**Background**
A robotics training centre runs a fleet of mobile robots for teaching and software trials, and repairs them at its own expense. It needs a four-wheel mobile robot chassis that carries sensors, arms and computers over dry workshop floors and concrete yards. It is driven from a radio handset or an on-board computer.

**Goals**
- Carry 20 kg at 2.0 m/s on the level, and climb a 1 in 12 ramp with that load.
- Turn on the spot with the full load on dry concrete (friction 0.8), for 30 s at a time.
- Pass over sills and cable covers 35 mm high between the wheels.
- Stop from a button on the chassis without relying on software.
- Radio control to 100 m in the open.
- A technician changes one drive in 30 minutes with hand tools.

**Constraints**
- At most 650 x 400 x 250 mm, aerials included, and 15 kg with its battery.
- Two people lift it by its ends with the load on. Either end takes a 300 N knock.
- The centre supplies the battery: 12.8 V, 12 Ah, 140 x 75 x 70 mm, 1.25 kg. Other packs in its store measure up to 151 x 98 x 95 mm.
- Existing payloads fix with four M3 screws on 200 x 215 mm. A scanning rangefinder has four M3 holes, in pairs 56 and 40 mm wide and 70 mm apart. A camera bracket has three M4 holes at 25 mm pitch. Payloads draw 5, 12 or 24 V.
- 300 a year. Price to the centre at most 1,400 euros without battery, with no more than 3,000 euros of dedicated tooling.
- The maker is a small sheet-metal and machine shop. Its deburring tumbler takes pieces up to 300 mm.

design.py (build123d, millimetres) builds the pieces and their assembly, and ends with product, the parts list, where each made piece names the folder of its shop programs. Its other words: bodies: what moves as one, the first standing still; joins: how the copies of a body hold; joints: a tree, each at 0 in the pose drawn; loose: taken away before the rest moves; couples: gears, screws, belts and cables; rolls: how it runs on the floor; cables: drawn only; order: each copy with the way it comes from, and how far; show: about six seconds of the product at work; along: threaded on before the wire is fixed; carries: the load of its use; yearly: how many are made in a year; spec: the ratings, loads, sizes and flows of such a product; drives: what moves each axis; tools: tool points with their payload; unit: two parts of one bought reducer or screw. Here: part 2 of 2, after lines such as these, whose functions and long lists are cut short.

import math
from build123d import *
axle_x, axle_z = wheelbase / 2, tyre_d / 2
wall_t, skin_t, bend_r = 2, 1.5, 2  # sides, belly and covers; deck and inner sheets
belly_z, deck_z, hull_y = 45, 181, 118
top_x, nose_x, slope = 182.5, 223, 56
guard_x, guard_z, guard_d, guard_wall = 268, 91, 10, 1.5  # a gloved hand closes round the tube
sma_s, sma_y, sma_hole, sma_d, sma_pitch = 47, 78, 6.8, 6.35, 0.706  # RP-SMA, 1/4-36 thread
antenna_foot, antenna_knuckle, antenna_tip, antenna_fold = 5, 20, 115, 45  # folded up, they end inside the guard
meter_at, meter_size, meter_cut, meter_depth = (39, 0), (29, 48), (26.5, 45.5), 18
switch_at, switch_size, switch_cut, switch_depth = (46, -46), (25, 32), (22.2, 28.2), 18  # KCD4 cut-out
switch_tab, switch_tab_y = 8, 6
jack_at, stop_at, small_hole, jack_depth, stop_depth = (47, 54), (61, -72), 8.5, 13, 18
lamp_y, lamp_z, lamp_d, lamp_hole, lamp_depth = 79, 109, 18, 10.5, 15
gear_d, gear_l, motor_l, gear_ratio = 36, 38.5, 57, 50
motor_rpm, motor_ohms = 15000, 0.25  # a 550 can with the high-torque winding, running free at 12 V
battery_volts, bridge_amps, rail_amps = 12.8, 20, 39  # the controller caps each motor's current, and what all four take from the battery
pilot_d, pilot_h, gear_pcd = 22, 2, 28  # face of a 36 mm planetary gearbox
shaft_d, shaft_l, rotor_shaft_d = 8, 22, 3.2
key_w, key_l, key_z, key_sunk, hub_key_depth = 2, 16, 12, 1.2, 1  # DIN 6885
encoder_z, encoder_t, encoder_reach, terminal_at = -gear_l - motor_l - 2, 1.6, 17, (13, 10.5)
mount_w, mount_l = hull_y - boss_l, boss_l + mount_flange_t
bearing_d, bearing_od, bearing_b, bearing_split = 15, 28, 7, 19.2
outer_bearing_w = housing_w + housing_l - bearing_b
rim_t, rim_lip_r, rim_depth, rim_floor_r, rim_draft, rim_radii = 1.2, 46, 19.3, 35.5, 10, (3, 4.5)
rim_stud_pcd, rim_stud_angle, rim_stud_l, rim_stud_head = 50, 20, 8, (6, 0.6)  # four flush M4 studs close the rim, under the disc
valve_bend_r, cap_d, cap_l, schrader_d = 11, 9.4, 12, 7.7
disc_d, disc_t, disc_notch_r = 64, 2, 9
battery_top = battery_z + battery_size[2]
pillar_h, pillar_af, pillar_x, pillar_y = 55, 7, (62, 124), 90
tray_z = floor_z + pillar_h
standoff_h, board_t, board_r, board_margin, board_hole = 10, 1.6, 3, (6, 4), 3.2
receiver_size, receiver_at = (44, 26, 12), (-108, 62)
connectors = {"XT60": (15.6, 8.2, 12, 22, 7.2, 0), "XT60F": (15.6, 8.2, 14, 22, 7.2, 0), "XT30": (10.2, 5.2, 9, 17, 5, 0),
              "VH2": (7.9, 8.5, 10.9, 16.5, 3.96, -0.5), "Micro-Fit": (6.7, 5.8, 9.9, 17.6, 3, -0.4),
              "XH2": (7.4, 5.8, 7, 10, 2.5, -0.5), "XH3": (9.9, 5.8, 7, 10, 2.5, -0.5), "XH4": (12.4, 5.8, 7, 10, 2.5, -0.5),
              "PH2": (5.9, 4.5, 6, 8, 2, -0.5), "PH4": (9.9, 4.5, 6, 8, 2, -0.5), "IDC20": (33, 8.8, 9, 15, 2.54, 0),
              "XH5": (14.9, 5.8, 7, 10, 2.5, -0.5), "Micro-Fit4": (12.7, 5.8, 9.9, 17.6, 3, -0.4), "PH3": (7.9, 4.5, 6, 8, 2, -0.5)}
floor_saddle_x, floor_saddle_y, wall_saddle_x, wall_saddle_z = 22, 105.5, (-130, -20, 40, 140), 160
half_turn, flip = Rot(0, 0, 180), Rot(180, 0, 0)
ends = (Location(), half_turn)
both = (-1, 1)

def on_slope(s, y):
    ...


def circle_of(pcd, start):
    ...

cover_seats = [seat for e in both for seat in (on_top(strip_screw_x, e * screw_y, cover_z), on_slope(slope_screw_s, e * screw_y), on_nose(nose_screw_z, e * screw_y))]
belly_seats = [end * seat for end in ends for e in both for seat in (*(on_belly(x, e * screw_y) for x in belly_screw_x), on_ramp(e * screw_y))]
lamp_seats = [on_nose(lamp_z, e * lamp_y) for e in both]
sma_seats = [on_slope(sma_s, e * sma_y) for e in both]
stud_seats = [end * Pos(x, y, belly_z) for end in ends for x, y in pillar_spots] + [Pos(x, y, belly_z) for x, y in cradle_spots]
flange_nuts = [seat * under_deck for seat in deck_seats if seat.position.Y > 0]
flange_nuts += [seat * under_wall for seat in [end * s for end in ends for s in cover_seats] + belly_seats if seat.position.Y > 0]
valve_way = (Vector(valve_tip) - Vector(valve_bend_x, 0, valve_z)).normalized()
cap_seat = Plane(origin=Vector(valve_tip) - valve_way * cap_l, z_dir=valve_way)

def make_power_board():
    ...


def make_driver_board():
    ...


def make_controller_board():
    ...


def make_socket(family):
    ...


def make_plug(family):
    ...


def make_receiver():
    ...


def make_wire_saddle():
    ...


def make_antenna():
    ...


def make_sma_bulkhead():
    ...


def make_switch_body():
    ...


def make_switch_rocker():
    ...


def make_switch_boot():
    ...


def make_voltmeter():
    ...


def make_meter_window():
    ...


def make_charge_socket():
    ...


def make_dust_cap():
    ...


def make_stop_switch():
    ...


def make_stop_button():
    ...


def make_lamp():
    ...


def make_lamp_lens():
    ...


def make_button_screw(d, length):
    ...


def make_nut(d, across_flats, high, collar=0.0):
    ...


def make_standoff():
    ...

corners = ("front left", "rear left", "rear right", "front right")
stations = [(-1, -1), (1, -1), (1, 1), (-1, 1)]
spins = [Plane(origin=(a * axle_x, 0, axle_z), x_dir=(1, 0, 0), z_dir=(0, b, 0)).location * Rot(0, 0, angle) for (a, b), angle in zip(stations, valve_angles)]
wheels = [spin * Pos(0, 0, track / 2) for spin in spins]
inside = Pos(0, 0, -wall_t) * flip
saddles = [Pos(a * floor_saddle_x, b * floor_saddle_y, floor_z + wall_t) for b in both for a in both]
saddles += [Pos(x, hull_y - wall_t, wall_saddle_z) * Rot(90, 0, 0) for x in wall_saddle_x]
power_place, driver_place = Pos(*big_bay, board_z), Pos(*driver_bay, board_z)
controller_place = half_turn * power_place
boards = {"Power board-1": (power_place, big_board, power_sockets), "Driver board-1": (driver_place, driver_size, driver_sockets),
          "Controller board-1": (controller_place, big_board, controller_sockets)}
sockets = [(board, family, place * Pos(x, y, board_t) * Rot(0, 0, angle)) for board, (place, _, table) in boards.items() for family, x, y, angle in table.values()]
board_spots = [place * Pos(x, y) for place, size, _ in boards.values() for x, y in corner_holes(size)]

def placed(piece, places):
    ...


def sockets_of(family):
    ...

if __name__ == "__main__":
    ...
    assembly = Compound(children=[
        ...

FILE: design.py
        *placed(make_standoff(), [spot * Pos(0, 0, -standoff_h) for spot in board_spots]),  # Standoff
        power_place * make_power_board(),  # Power board-1
        driver_place * make_driver_board(),  # Driver board-1
        controller_place * make_controller_board(),  # Controller board-1
        *placed(make_button_screw(3, 8), [spot * Pos(0, 0, board_t) for spot in board_spots]),  # Board screw
        *placed(make_socket("XT60"), sockets_of("XT60")),  # XT60 socket
        *placed(make_plug("XT60"), sockets_of("XT60")),  # XT60 plug
        *placed(make_socket("XT60F"), sockets_of("XT60F")),  # XT60F socket
        *placed(make_plug("XT60F"), sockets_of("XT60F")),  # XT60F plug
        *placed(make_socket("XT30"), sockets_of("XT30")),  # XT30 socket
        *placed(make_plug("XT30"), sockets_of("XT30")),  # XT30 plug
        *placed(make_socket("VH2"), sockets_of("VH2")),  # VH2 socket
        *placed(make_plug("VH2"), sockets_of("VH2")),  # VH2 plug
        *placed(make_socket("Micro-Fit"), sockets_of("Micro-Fit")),  # Micro-Fit socket
        *placed(make_plug("Micro-Fit"), sockets_of("Micro-Fit")),  # Micro-Fit plug
        *placed(make_socket("XH2"), sockets_of("XH2")),  # XH2 socket
        *placed(make_plug("XH2"), sockets_of("XH2")),  # XH2 plug
        *placed(make_socket("XH3"), sockets_of("XH3")),  # XH3 socket
        *placed(make_plug("XH3"), sockets_of("XH3")),  # XH3 plug
        *placed(make_socket("XH4"), sockets_of("XH4")),  # XH4 socket
        *placed(make_plug("XH4"), sockets_of("XH4")),  # XH4 plug
        *placed(make_socket("PH2"), sockets_of("PH2")),  # PH2 socket
        *placed(make_plug("PH2"), sockets_of("PH2")),  # PH2 plug
        *placed(make_socket("PH4"), sockets_of("PH4")),  # PH4 socket
        *placed(make_plug("PH4"), sockets_of("PH4")),  # PH4 plug
        *placed(make_socket("IDC20"), sockets_of("IDC20")),  # IDC20 socket
        *placed(make_plug("IDC20"), sockets_of("IDC20")),  # IDC20 plug
        *placed(make_socket("XH5"), sockets_of("XH5")),  # XH5 socket
        *placed(make_plug("XH5"), sockets_of("XH5")),  # XH5 plug
        *placed(make_socket("Micro-Fit4"), sockets_of("Micro-Fit4")),  # Micro-Fit4 socket
        *placed(make_plug("Micro-Fit4"), sockets_of("Micro-Fit4")),  # Micro-Fit4 plug
        *placed(make_socket("PH3"), sockets_of("PH3")),  # PH3 socket
        *placed(make_plug("PH3"), sockets_of("PH3")),  # PH3 plug
        Pos(*receiver_at, tray_z + skin_t) * make_receiver(),  # Receiver-1
        *placed(make_wire_saddle(), saddles),  # Wire saddle
        *placed(make_sma_bulkhead(), sma_seats),  # SMA bulkhead
        *placed(make_nut(sma_d, 8, 2.5), sma_seats),  # SMA nut
        *placed(make_antenna(), sma_seats),  # Antenna
        on_slope(*switch_at) * make_switch_body(),  # Main switch-1
        on_slope(*switch_at) * make_switch_rocker(),  # Switch rocker-1
        on_slope(*switch_at) * make_switch_boot(),  # Switch boot-1
        on_slope(*meter_at) * make_voltmeter(),  # Voltmeter-1
        on_slope(*meter_at) * make_meter_window(),  # Meter window-1
        on_slope(*jack_at) * make_charge_socket(),  # Charge socket-1
        on_slope(*jack_at) * make_dust_cap(),  # Dust cap-1
        on_slope(*stop_at) * make_stop_switch(),  # Stop switch-1
        on_slope(*stop_at) * make_stop_button(),  # Stop button-1
        *placed(make_nut(8, 13, 4), [on_slope(*at) * inside for at in (jack_at, stop_at)]),  # Panel nut
        *placed(make_lamp(), [half_turn * seat for seat in lamp_seats]),  # Lamp
        *placed(make_lamp_lens(), [half_turn * seat for seat in lamp_seats]),  # Lamp lens
        *placed(make_nut(10, 16, 5), [half_turn * seat * inside for seat in lamp_seats]),  # Lamp nut
    ])


# ---- Harness
def point(place, *at):
    return (place * Pos(*at)).position


def lead(d, colour, *path):
    """A cable along straight runs, with a bend of over three diameters at each corner."""
    path = [Vector(p) for p in path]
    ways = [(b - a).normalized() for a, b in zip(path, path[1:])]
    through = [(path[0], ways[0])]
    for corner, a, b in zip(path[1:], ways, ways[1:]):
        reach = 3.2 * d * math.tan(math.radians(a.get_angle(b)) / 2)
        through += [(corner - a * reach, a), (corner + b * reach, b)]
    through.append((path[-1], ways[-1]))
    return {"d": d, "finish": f"{colour} rubber", "through": [["hull", list(p), list(way)] for p, way in through]}


def plug(board, name, pole, z):
    """The last two corners of a lead that comes down from the height z into a plug; pole is -1, 1, or 0 for a cable of several cores."""
    place, _, table = boards[board + " board-1"]
    family, x, y, angle = table[name]
    _, _, _, height, pitch, _ = connectors[family]
    top = point(place * Pos(x, y) * Rot(0, 0, angle), pole * pitch / 2, 0, board_t + height)
    return [Vector(top.X, top.Y, z), top]


def behind(seat, x, y, depth, run):
    """The first two corners of a lead that leaves a panel part."""
    return [point(seat, x, y, -depth), point(seat, x, y, -depth - run)]


feed_d, motor_d, thin_d, encoder_d, signal_d, coax_d = 3.4, 2.4, 1.4, 3.5, 6, 2  # 12, 16 and 22 AWG
lead_w, round_battery = mount_w + encoder_z - encoder_t - 3, 84
cables = []
for e, colour in ((1, "red"), (-1, "black")):
    over = plug("Power", "battery", e, 152)
    cables.append(lead(feed_d, colour, (0, over[0].Y, battery_top + 5), (0, over[0].Y, 152), *over))
    tab = behind(on_slope(*switch_at), 0, e * switch_tab_y, switch_depth + switch_tab, 22)
    cables.append(lead(motor_d, "red", *tab, (tab[1].X, tab[1].Y, 156 + 3 * e), *plug("Power", "switch", e, 156 + 3 * e)))
    cables.append(lead(feed_d, colour, *plug("Power", "driver", e, 149)[::-1], *plug("Driver", "feed", e, 149)))
    # Motor leads: from the upper or lower terminal, along the floor on the left, up beside the tray
    z, low = axle_z + e * terminal_at[1], 59 + 2 * e
    start_x = axle_x - terminal_at[0]
    for name, b in (("rear left", -1), ("rear right", 1)):
        over = plug("Driver", name, -e, 141)
        x = over[0].X
        cables.append(lead(motor_d, colour, (start_x, b * lead_w, z), (x, b * lead_w, z), (x, -102, z), (x, -102, 141), *over))
    over = plug("Driver", "front right", -e, 141)
    x = over[0].X
    cables.append(lead(motor_d, colour, (-start_x, lead_w, z), (-94, lead_w, z), (-94, -30, z), (-94, -102, low), (x, -102, low), (x, -102, 141), *over))
    over = plug("Driver", "front left", -e, 141)
    x = over[0].X
    cables.append(lead(motor_d, colour, (-start_x, -lead_w, z), (-112, -lead_w, z), (-112, -30, z), (-112, -109, low), (60 - 3 * e, -109, low),
                       (100 - 3 * e, -109, 108 + 2 * e), (x, -109, 108 + 2 * e), (x, -109, 141), *over))
    # Panel parts
    tab = behind(on_slope(*stop_at), 1.5 * e, 0, stop_depth, 14)
    over = plug("Power", "stop", e, 132)
    cables.append(lead(thin_d, colour, *tab, (tab[1].X, over[0].Y, tab[1].Z), (163, over[0].Y, tab[1].Z), (163, over[0].Y, 132), *over))
    for name, at, depth in (("meter", meter_at, meter_depth), ("charge", jack_at, jack_depth)):
        tab = behind(on_slope(*at), 0, 1.5 * e, depth, 10)
        cables.append(lead(thin_d, colour, *tab, *plug("Power", name, e, 138)))
    # Leads from tray to tray pass round the ends of the battery, which lifts straight out
    z = 136 + e
    over, under = plug("Power", "controller", e, z), plug("Controller", "supply", e, z)
    cables.append(lead(thin_d, colour, *over[::-1], (54, 52, z), (54, round_battery, z), (under[0].X, round_battery, z), *under))
    # Lamp and aerial leads: high along the right wall, clear of the battery
    for name, b in (("left lamp", -1), ("right lamp", 1)):
        level = 1.5 - b - e / 2
        z, y = wall_saddle_z - 5 + 2 * level, b * lamp_y + 1.5 * e
        over = plug("Power", name, e, z)
        cables.append(lead(thin_d, colour, (lamp_depth - nose_x, y, lamp_z), (-195 - e, y, lamp_z), (-160 - 4 * level, 110, z), (over[0].X, 110, z), *over))
    tab, z, y = behind(on_slope(sma_s, e * sma_y), 0, 0, 12, 16), wall_saddle_z + 4.5, 106 + 2 * e
    start = Vector(receiver_at[0] + receiver_size[0] / 2 + 3, receiver_at[1] + 3 * e, tray_z + skin_t + receiver_size[2] / 2)
    x = -57 - 3 * e
    cables.append(lead(coax_d, "black", start, (x, start.Y, start.Z), (x, start.Y, z), (x, y, z), (166 + 4 * e, y, z), (tab[1].X, tab[1].Y, z), *tab[::-1]))
# Encoder leads: along the floor on the right, up beside the front tray
for name, (a, b), lane_x, lane_y in zip(corners, stations, (-100, 80, 88, -108), (102, 102, 108, 102)):
    over = plug("Controller", name, 0, 146)
    start = [(a * (axle_x - encoder_reach), b * lead_w, axle_z), (lane_x, b * lead_w, axle_z)]
    along = [(lane_x, 30, axle_z), (lane_x, lane_y, 59), (over[0].X, lane_y, 59)] if a > 0 else [(lane_x, lane_y, axle_z)]
    cables.append(lead(encoder_d, "grey", *start, *along, (over[0].X, lane_y, 146), *over))
over, under = plug("Controller", "signals", 0, 154), plug("Driver", "signals", 0, 154)
cables.append(lead(signal_d, "grey", *over[::-1], (over[0].X, -round_battery, 154), (under[0].X, -round_battery, 154), *under))
start = Vector(receiver_at[0] - receiver_size[0] / 2 - 3, receiver_at[1], tray_z + skin_t + receiver_size[2] / 2)
cables.append(lead(encoder_d, "grey", start, (-148, start.Y, start.Z), (-148, 40, start.Z + 4), (-148, 26, 138), *plug("Controller", "receiver", 0, 138)))


# ---- Order of assembly
def run(name, first, count=1):
    return [f"{name}-{k}" for k in range(first, first + count)]


def two(name, k):
    return run(name, 2 * k + 1, 2)


def four(name, k):
    return run(name, 4 * k + 1, 4)


def put(copies, way, travel):
    return {"put": copies, "from": list(way), "travel": travel}


def way_in(place, *way):
    return list(point(place, *way) - place.position)


def out_of(place):
    return Vector(way_in(place, 0, 0, 1))


def one_by_one(name, first, places, travel):
    return [put([f"{name}-{first + k}"], out_of(place), travel) for k, place in enumerate(places)]


def group(name, *steps):
    return {"group": name, "steps": list(steps)}


wheel_parts = ("Outer rim", "Inner rim", "Tyre", "Inner tube", "Valve stem")
above, slope_out = (0, 0, 1), out_of(on_slope(0, 0))
socket_names = [f"{family} socket-{sum(f == family for _, f, _ in sockets[:k + 1])}" for k, (_, family, _) in enumerate(sockets)]
plug_names = [name.replace("socket", "plug") for name in socket_names]
order = [{"put": ["Belly plate-1"]}, put(run("Stud", 1, len(stud_seats)), (0, 0, -1), 15)]
for k, (a, b) in enumerate(stations):
    n, out = k + 1, Vector(0, b, 0)
    inner, outer = zip(two("Bearing outer ring", k), two("Bearing inner ring", k))
    # Each bearing is pressed on by its inner ring, with the hub lying on its flange; the outer rings slide in the housing
    order += [group(f"{corners[k]} housing", {"put": [f"Bearing housing-{n}"]}, put([f"Dowel-{n}"], -out, 10),
                    *(put([clip], e * out, 12) for clip, e in zip(two("Circlip", k), both))),
              group(f"{corners[k]} hub", {"put": [f"Hub-{n}"]}, put(list(outer), -out, 30), put([f"Hub spacer-{n}"], -out, 25),
                    put([f"@{corners[k]} housing"], -out, 30), put(list(inner), -out, 15), put([f"Hub circlip-{n}"], -out, 10)),
              group(f"{corners[k]} drive", {"put": [f"{p}-{n}" for p in ("Gearbox", "Motor", "Motor rotor", "Encoder board", "Output shaft")]},
                    put([f"Motor mount-{n}"], out, 30), put(four("Gearbox screw", k), out, 25),
                    {"put": [f"Shaft key-{n}"], "path": [way_in(spins[k], 3, 0, 0), list(out * 20)]},
                    put([f"@{corners[k]} hub"], out, 25), put(two("Housing screw", k), -out, 15))]
for s, side in enumerate(ends[::-1]):
    out = Vector(0, both[s], 0)
    steps = [{"put": [f"Side panel-{s + 1}"]}, *one_by_one("Clinch nut", s * len(flange_nuts) + 1, [side * seat for seat in flange_nuts], 10),
             put(run("Payload nut", 2 * s + 1, 2), (0, 0, -1), 10),
             put([f"Wire saddle-{k + 1}" for k, place in enumerate(saddles) if place.position.dot(out) > 0], -out, 30)]
    for k in (2 * s, 2 * s + 1):
        steps += [put([f"@{corners[k]} drive"], out, 120), put(four("Mount screw", k), -out, 30)]
    order += [group(f"side {s + 1}", *steps), put([f"@side {s + 1}"], out, 130)]
order += [*one_by_one("Belly screw", 1, belly_seats, 15), put(run("Pillar", 1, 8), above, 140),
          put(["Battery cradle-1"], above, 140), put(run("Cradle nut", 1, 4), above, 140), put(["Battery pad-1"], above, 140)]
for board in boards:
    order += [group(board[:-2].lower(), {"put": [board]}, put([name for name, s in zip(socket_names, sockets) if s[0] == board], above, 10))]
order += [group("rear tray", {"put": ["Board tray-1"]}, put(run("Standoff", 1, 8), (0, 0, -1), 15),
                put(["@power board"], above, 15), put(["@driver board"], above, 15), put(run("Board screw", 1, 8), above, 30)),
          group("front tray", {"put": ["Board tray-2"]}, put(run("Standoff", 9, 4), (0, 0, -1), 15), put(["Receiver-1"], above, 15),
                put(["@controller board"], above, 15), put(run("Board screw", 9, 4), above, 30))]
for k, (end, x) in enumerate((("rear", 1), ("front", -1))):
    steps = [{"put": [f"{end.title()} cover-1"]}]
    if end == "rear":
        steps += [put(["Stop switch-1", "Stop button-1"], slope_out, 25), put(["Charge socket-1"], slope_out, 20), put(run("Panel nut", 1, 2), -slope_out, 25),
                  put(run("SMA bulkhead", 1, 2), -slope_out, 20), put(run("SMA nut", 1, 2), slope_out, 15),
                  put(["Main switch-1", "Switch rocker-1", "Switch boot-1"], slope_out, 35), put(["Voltmeter-1", "Meter window-1"], slope_out, 25),
                  put(["Dust cap-1"], slope_out, 10)]
    else:
        steps += [put([f"Lamp-{n}", f"Lamp lens-{n}"], (x, 0, 0), 20) for n in (1, 2)] + [put(run("Lamp nut", 1, 2), (-x, 0, 0), 20)]
    order += [group(f"{end} guard", {"put": [f"Guard tube-{k + 1}"]}, put(run("Guard post", 2 * k + 1, 2), (-x, 0, 0), 15)),
              group(f"{end} end", *steps, put([f"@{end} guard"], (x, 0, 0), 15), put(run("Guard screw", 2 * k + 1, 2), (-x, 0, 0), 20)),
              put([f"@{end} end"], (x * slope_out.X, 0, slope_out.Z), 60),
              *one_by_one("Cover screw", 6 * k + 1, [ends[k] * seat for seat in cover_seats], 12)]
# Trays, with their boards on, and battery go in and out through the deck's opening
order += [{"put": [f"@{end} tray"], "path": [[0, 0, 20], [-12 * x, 0, 0], [0, 0, 75]]} for end, x in (("rear", 1), ("front", -1))]
order += [put(run("Tray screw", 1, 8), above, 90), put(["Battery-1"], above, 140), {"put": run("Battery strap", 1, 2), "in_place": "threaded"},
          put(plug_names, above, 70)]
for k, (a, b) in enumerate(stations):
    n, out = k + 1, Vector(0, b, 0)
    # The disc is slid in aslant under the valve, which gives a little on its rubber foot
    tilt = {"at": list(point(wheels[k], disc_d / 2, 0, rim_t)), "axis": way_in(wheels[k], 0, 1, 0), "angle": 16}
    order += [group(f"{corners[k]} wheel", {"put": [f"{p}-{n}" for p in wheel_parts] + four("Rim stud", k) + four("Rim nut", k)},
                    {"put": [f"Centre disc-{n}"], "turn": tilt, "aside": {f"Valve stem-{n}": list(out * 1.5)},
                     "path": [way_in(wheels[k], -4, 0, 0), way_in(wheels[k], -33, 0, 19), list(out * 15)]},
                    put([f"Valve cap-{n}"], out_of(wheels[k] * cap_seat.location), 11)),
              put([f"@{corners[k]} wheel"], out, 35), put([f"Shaft screw-{n}"], out, 40), put(four("Wheel screw", k), out, 40)]
order += [put(["Deck-1"], above, 15), put(run("Deck screw", 1, 4), above, 15), put(run("Grommet", 1, 2), above, 10), put(run("Antenna", 1, 2), slope_out, 10)]


def thread(male, d, pitch, start, end):
    return {"male": male, "d": d, "pitch": pitch, "from": list(start), "to": list(end)}


def made(folder, material, finish, **more):
    return {"folder": folder, "material": material, "finish": finish, **more}


def bought(name, material, finish, grams, **more):
    return {"bought": name, "material": material, "finish": finish, "grams": grams, **more}


steel, galvanised, alloy = "mild steel S235", "galvanised steel DX51D", "aluminium 6061-T6"
sheet_alloy = "aluminium 5052-H32"
white, rim_white, bright = "white paint", "#e6eaf5 paint", "stainless steel"
gearmotor = f"36 mm planetary gearbox motor 12 V 65 W, 550 can, {motor_rpm} rpm, {motor_ohms} ohm, {gear_ratio}:1 in steel gears, with Hall encoder"
wheel_unit, main_switch = "6 x 2 pneumatic wheel on a bolted steel split rim, with tube and bent Schrader valve", "KCD4 rocker switch 12 V 30 A with boot"
meter, stop_unit, lamp_unit = "panel voltmeter 48 x 29, 4 to 30 V", "latching stop push switch M8, 24 V 1 A", "LED lamp 18 mm 12 V 1 W"
connector_kinds = {"XT60": ("AMASS XT60-M 60 A", "yellow plastic", 3.5), "XT60F": ("AMASS XT60-F 60 A", "yellow plastic", 3.5),
                   "XT30": ("AMASS XT30 30 A", "yellow plastic", 1), "VH2": ("JST VH 2-way 10 A", "white plastic", 0.8),
                   "Micro-Fit": ("Molex Micro-Fit 2-way 5 A", "black plastic", 0.6), "Micro-Fit4": ("Molex Micro-Fit 4-way 5 A", "black plastic", 0.9), "IDC20": ("IDC 20-way 1 A", "black plastic", 2.5),
                   **{f"XH{n}": (f"JST XH {n}-way 3 A", "white plastic", grams) for n, grams in ((2, 0.3), (3, 0.4), (4, 0.5), (5, 0.6))},
                   **{f"PH{n}": (f"JST PH {n}-way 2 A", "white plastic", grams) for n, grams in ((2, 0.2), (3, 0.25), (4, 0.3))}}
# It turns on the spot with the full payload on dry concrete. The peak is the torque at the bridge's current cap;
# the gearbox bears 3 N m for long and 9 N m for moments.
rated_nm, peak_nm, rated_rpm, payload_kg = 1.09, 4.9, 270, 20
turning = ("Output shaft", "Shaft key", "Hub", "Hub spacer", "Hub circlip", *wheel_parts, "Centre disc", "Valve cap", "Shaft screw")

product = {
    "name": "Four-wheel mobile robot chassis",
    "yearly": 300,
    "pieces": {
        "Belly plate": made("belly_plate", steel, white),
        "Side panel": made("side_panel", steel, white),
        "Front cover": made("front_cover", steel, white),
        "Rear cover": made("rear_cover", steel, white),
        "Deck": made("deck", steel, white),
        "Guard tube": made("guard_tube", steel, white),
        "Guard post": made("guard_post", steel, white),
        "Motor mount": made("motor_mount", alloy, "aluminium"),
        "Bearing housing": made("bearing_housing", alloy, "aluminium"),
        "Hub": made("hub", alloy, "aluminium"),
        "Hub spacer": made("hub_spacer", alloy, "aluminium"),
        "Centre disc": made("centre_disc", steel, "#eeeee6 paint"),
        "Battery cradle": made("battery_cradle", galvanised, "zinc steel"),
        "Battery pad": made("battery_pad", "foam", "black rubber"),
        "Board tray": made("board_tray", sheet_alloy, "aluminium"),
        "Power board": made("power_board", "FR4", "green plastic"),
        "Driver board": made("driver_board", "FR4", "red plastic"),
        "Controller board": made("controller_board", "FR4", "blue plastic"),
        "Gearbox": bought(gearmotor, "steel", "steel", 185, threads=[thread(False, 3, 0.5, (x, y, 0), (x, y, -6)) for x, y in circle_of(gear_pcd, 0)]),
        "Output shaft": bought(gearmotor, "steel", "steel", 50, threads=[thread(False, 3, 0.5, (0, 0, shaft_l), (0, 0, shaft_l - 8))]),
        "Motor": bought(gearmotor, "steel", "zinc steel", 155),
        "Motor rotor": bought(gearmotor, "steel", "blackened steel", 74),
        "Encoder board": bought(gearmotor, "FR4", "green plastic", 6),
        "Shaft key": bought(f"parallel key DIN 6885 A {key_w} x {key_w} x {key_l}", "steel", "steel", 0.5),
        "Bearing outer ring": {"bought": "BEARING 6902"},
        "Bearing inner ring": {"bought": "BEARING 6902"},
        "Circlip": bought("circlip DIN 472 28 x 1.2", "spring steel", "blackened steel", 1.8, flexible=True),
        "Hub circlip": bought("circlip DIN 471 15 x 1", "spring steel", "blackened steel", 0.7, flexible=True),
        "Outer rim": bought(wheel_unit, "steel", rim_white, 88),
        "Inner rim": bought(wheel_unit, "steel", rim_white, 88),
        "Rim stud": bought(wheel_unit, "steel", rim_white, 0.9, threads=[thread(True, 4, 0.7, (0, 0, -rim_t), (0, 0, -rim_stud_l))]),
        "Rim nut": bought(wheel_unit, "steel", "zinc steel", 1, threads=[thread(False, 4, 0.7, (0, 0, 0), (0, 0, 5))]),
        "Tyre": bought(wheel_unit, "rubber", "#1c1c1e rubber", 290),
        "Inner tube": bought(wheel_unit, "rubber", "black rubber", 55),
        "Valve stem": bought(wheel_unit, "brass", "brass", 9, threads=[thread(True, schrader_d, 0.794, cap_seat.origin, cap_seat.origin + valve_way * (cap_l - 2))]),
        "Valve cap": bought("Schrader valve cap", "PP", "black plastic", 0.5, threads=[thread(False, schrader_d, 0.794, (0, 0, 0), (0, 0, cap_l - 2))]),
        "Battery": bought("LiFePO4 battery pack 12.8 V 12 Ah, 140 x 75 x 70, XT60 lead, 60 A protection board with thermistor", "PVC", "#2060c0 plastic", 1250),
        "Battery strap": bought("hook-and-loop webbing strap 20 x 400", "fabric", "black fabric", 7),
        "Receiver": bought("2.4 GHz radio receiver 5 V with two aerial sockets", "ABS", "black plastic", 15),
        "Antenna": bought("2.4 GHz whip antenna RP-SMA 110 mm, knuckle with a 45 degree stop", "ABS", "black plastic", 9, threads=[thread(False, sma_d, sma_pitch, (0, 0, antenna_foot), (0, 0, 10))]),
        "SMA bulkhead": bought("RP-SMA bulkhead jack for RG178", "brass", "brass", 3, threads=[thread(True, sma_d, sma_pitch, (0, 0, -wall_t), (0, 0, 10))]),
        "SMA nut": bought("SMA panel nut 1/4-36", "brass", "brass", 0.5, threads=[thread(False, sma_d, sma_pitch, (0, 0, 0), (0, 0, 2.5))]),
        "Main switch": bought(main_switch, "PA6", "black plastic", 14),
        "Switch rocker": bought(main_switch, "PC", "#c0281e plastic", 2),
        "Switch boot": bought(main_switch, "silicone", "clear", 2),
        "Voltmeter": bought(meter, "ABS", "black plastic", 17),
        "Meter window": bought(meter, "acrylic", "#b8b8b2 plastic", 1),
        "Charge socket": {"bought": "JACK 5.5x2.1"},
        "Dust cap": bought("dust cap with tether for a DC socket", "rubber", "black rubber", 0.6),
        "Stop switch": bought(stop_unit, "PA6", "black plastic", 4, threads=[thread(True, 8, 1, (0, 0, 0), (0, 0, -9))]),
        "Stop button": bought(stop_unit, "ABS", "black plastic", 0.5),
        "Lamp": bought(lamp_unit, "aluminium", "aluminium", 6, threads=[thread(True, 10, 1, (0, 0, 0), (0, 0, 3 - lamp_depth))]),
        "Lamp lens": bought(lamp_unit, "acrylic", "clear", 0.6),
        "Grommet": bought("blind grommet for a 24 hole", "rubber", "#222326 rubber", 1.3),
        "Wire saddle": bought("self-adhesive wire saddle 16 x 16", "PA6", "white plastic", 0.8),
        "Pillar": bought("hexagon spacer M4 x 55, tapped at both ends", "brass", "brass", 17,
                         threads=[thread(False, 4, 0.7, (0, 0, 0), (0, 0, 12)), thread(False, 4, 0.7, (0, 0, pillar_h), (0, 0, pillar_h - 12))]),
        **{f"{family} {half}": bought(f"{name} {half}", "PA6", finish, grams) for family, (name, finish, grams) in connector_kinds.items() for half in ("socket", "plug")},
        **{name: {"bought": size, "finish": bright} for name, size in (
            ("Belly screw", "ISO7380 M4x8"), ("Cover screw", "ISO7380 M4x8"), ("Tray screw", "ISO7380 M4x8"), ("Deck screw", "ISO4762 M4x8"),
            ("Guard screw", "ISO4762 M4x10"), ("Gearbox screw", "ISO7380 M3x8"), ("Board screw", "ISO7380 M3x8"), ("Mount screw", "ISO4762 M4x12"),
            ("Housing screw", "ISO10642 M3x8"), ("Wheel screw", "ISO4762 M5x12"), ("Shaft screw", "ISO4762 M3x10"))},
        **{name: {"bought": size} for name, size in (
            ("Clinch nut", "CLINCH M4"), ("Payload nut", "CLINCH M3"), ("Stud", "STUD M4x12"), ("Standoff", "STANDOFF M3x10"),
            ("Dowel", "ISO2338 3x10"), ("Cradle nut", "ISO10511 M4"), ("Panel nut", "ISO4035 M8x1"), ("Lamp nut", "ISO4035 M10x1"))},
    },
    "bodies": {"hull": ["Belly plate-1"],
               **{f"{corner} wheel": [f"{p}-{k + 1}" for p in turning] + two("Bearing inner ring", k) + four("Wheel screw", k) + four("Rim stud", k) + four("Rim nut", k)
                  for k, corner in enumerate(corners)},
               **{f"{corner} rotor": [f"Motor rotor-{k + 1}"] for k, corner in enumerate(corners)}, "dust cap": ["Dust cap-1"]},
    "joins": [
        *([f"Clinch nut-{k + 1}", f"Side panel-{k // len(flange_nuts) + 1}", "press"] for k in range(2 * len(flange_nuts))),
        *([f"Payload nut-{k + 1}", f"Side panel-{k // 2 + 1}", "press"] for k in range(4)),
        *([stud, "Belly plate-1", "press"] for stud in run("Stud", 1, len(stud_seats))),
        *([f"Standoff-{k + 1}", f"Board tray-{k // 8 + 1}", "press"] for k in range(12)),
        *([f"Guard post-{k + 1}", f"Guard tube-{k // 2 + 1}", "weld"] for k in range(4)),  # TIG fillets
        *([ring, f"Hub-{k + 1}", "press"] for k in range(4) for ring in two("Bearing inner ring", k)),  # k6 journal, up to shoulder and spacer
        *([f"Dowel-{n}", f"Bearing housing-{n}", "press"] for n in range(1, 5)),
        *([strap, "Battery cradle-1", "tie"] for strap in run("Battery strap", 1, 2)),  # looped through its slots and closed on itself
        *([name, board, "solder"] for name, (board, _, _) in zip(socket_names, sockets)),
        *([a, b, "press"] for a, b in zip(plug_names, socket_names)),  # held by sprung contacts and pulled off by hand
        *([f"Grommet-{n}", "Deck-1", "snap"] for n in (1, 2)),
        ["Main switch-1", "Rear cover-1", "snap"], ["Voltmeter-1", "Rear cover-1", "snap"],
        ["Meter window-1", "Voltmeter-1", "glue"],  # part of the meter as it is sold
        # Self-adhesive backs and foam tape
        ["Battery pad-1", "Battery cradle-1", "glue"], ["Receiver-1", "Board tray-2", "glue"],
        *([f"Wire saddle-{k + 1}", f"Side panel-{1 + (place.position.Y > 0)}", "glue"] for k, place in enumerate(saddles)),
    ],
    # The rocker and the stop button move inside their bought switches and have no joint; the dust cap is a rubber push fit
    "joints": [{"name": corner + part, "type": "hinge", "on": "hull", "moves": corner + (part or " wheel"), "at": [a * axle_x, b * w, axle_z], "axis": [0, -1, 0]}
               for part, w in (("", outer_bearing_w + bearing_b / 2), (" rotor", mount_w - gear_l)) for corner, (a, b) in zip(corners, stations)]
              + [{"name": "dust cap", "type": "slide", "on": "hull", "moves": "dust cap", "at": list(on_slope(*jack_at).position), "axis": list(slope_out), "range": [0, 8], "loose": True}],
    "couples": [{"follows": f"{corner} rotor", "drive": corner, "ratio": gear_ratio, "between": [f"Motor rotor-{k + 1}", f"Output shaft-{k + 1}"], "unit": True}
                for k, corner in enumerate(corners)],
    "drives": [{"joint": corner, "by": [f"Motor-{k + 1}", f"Motor rotor-{k + 1}"], "rated": rated_nm, "peak": peak_nm, "speed": rated_rpm * 6} for k, corner in enumerate(corners)],
    "rolls": {"along": [-1, 0, 0], "wheels": [[corner, f"Tyre-{k + 1}"] for k, corner in enumerate(corners)]},
    "tools": [{"on": "Deck-1", "at": [0, 0, deck_z], "payload_kg": payload_kg}],
    "carries": [{"on": ["Deck-1"], "newtons": payload_kg * 9.81}],

    # Rails
    #   Battery, 12.8 V, 60 A: two 12 AWG leads on an XT60 to the power board, where it parts into a 30 A and a 10 A fuse.
    #   Drive, 12.8 V: 30 A blade fuse, 30 A relay, two 12 AWG leads to the driver board; it does not pass the main switch.
    #     20 A at rated torque and speed, 27 A in a loaded turn on the spot, capped at 39 A for the seconds of a hard start.
    #   +12 V, 10 A: 10 A fuse, then the main switch (two 16 AWG leads); three fused branches:
    #     3 A to both lamps and the 5 V converter; 2 A to the voltmeter, the relay's coil and the 24 V converter; 5 A to the 12 V outlet.
    #     The charge socket joins ahead of the switch through a 3 A fuse.
    #   +5 V, 3 A: step-down converter; feeds the controller (two 22 AWG leads), the receiver and the 5 V outlet.
    #   +24 V, 0.5 A: step-up converter; feeds the 24 V outlet.   +3.3 V, 0.3 A: regulator on the controller; feeds its chips and the encoders.
    # Loads and inputs
    #   Each motor (5.4 A rated, 15 A in a loaded turn, 20 A peak): one MOSFET H-bridge with shunt and amplifier, a 20 A fuse, two 16 AWG leads on an XT30.
    #     The controller reads each current, caps it at 20 A and holds its root mean square over three minutes to 6.5 A.
    #     Should the cap fail, a stalled motor takes 41 A and opens its fuse. A suppressor clamps the rail under 20 V.
    #   Each encoder: a timer input of the controller, one four-core lead.   Bridges: one 20-core lead from the controller.
    #   Stop button: two 22 AWG leads in the relay coil's circuit. Stopped or switched off, the relay cuts the drive rail and its back contact
    #     lays 0.39 ohm across it, which brakes the motors through the bridges' diodes without any power. The controller sees the rail fall,
    #     and drives again only after a reset from the handset or host. There is no holding brake, so it is parked on the level.
    #   Receiver: a serial input of the controller, one four-core lead; two coaxial leads to the antennas.
    #   Outlets on the power board: 5 V on XH5 and 12 V on Micro-Fit4, two contacts to a pole; 24 V on the outer contacts of PH3. Their plugs are left unwired.
    #   The outlets and the controller's CAN, USB and serial ports wait for the payload, whose leads come in through the deck's grommets.
    "cables": cables,
    "order": order,
    "show": [{"light": True, "seconds": 0.5}, {"move": {"roll": 500}, "seconds": 2}, {"move": {"roll": -250}, "seconds": 2.5}, {"move": {"roll": 0}, "seconds": 1.5}],
    "spec": {"grams": 12000 + 1250, "volts": battery_volts, "watts": 270, "size": [None, 350, None],
             # Lifted by the guards with its payload on; a knock on a guard; a stalled wheel
             "loads": [{"on": "Guard tube-1", "newtons": 170, "way": [0, 0, 1], "at": [guard_x, 0, guard_z]},
                       {"on": "Guard tube-2", "newtons": 300, "way": [1, 0, 0], "at": [-guard_x, 0, guard_z]},
                       *({"joint": corner, "newton_metres": peak_nm} for corner in corners)]},
}
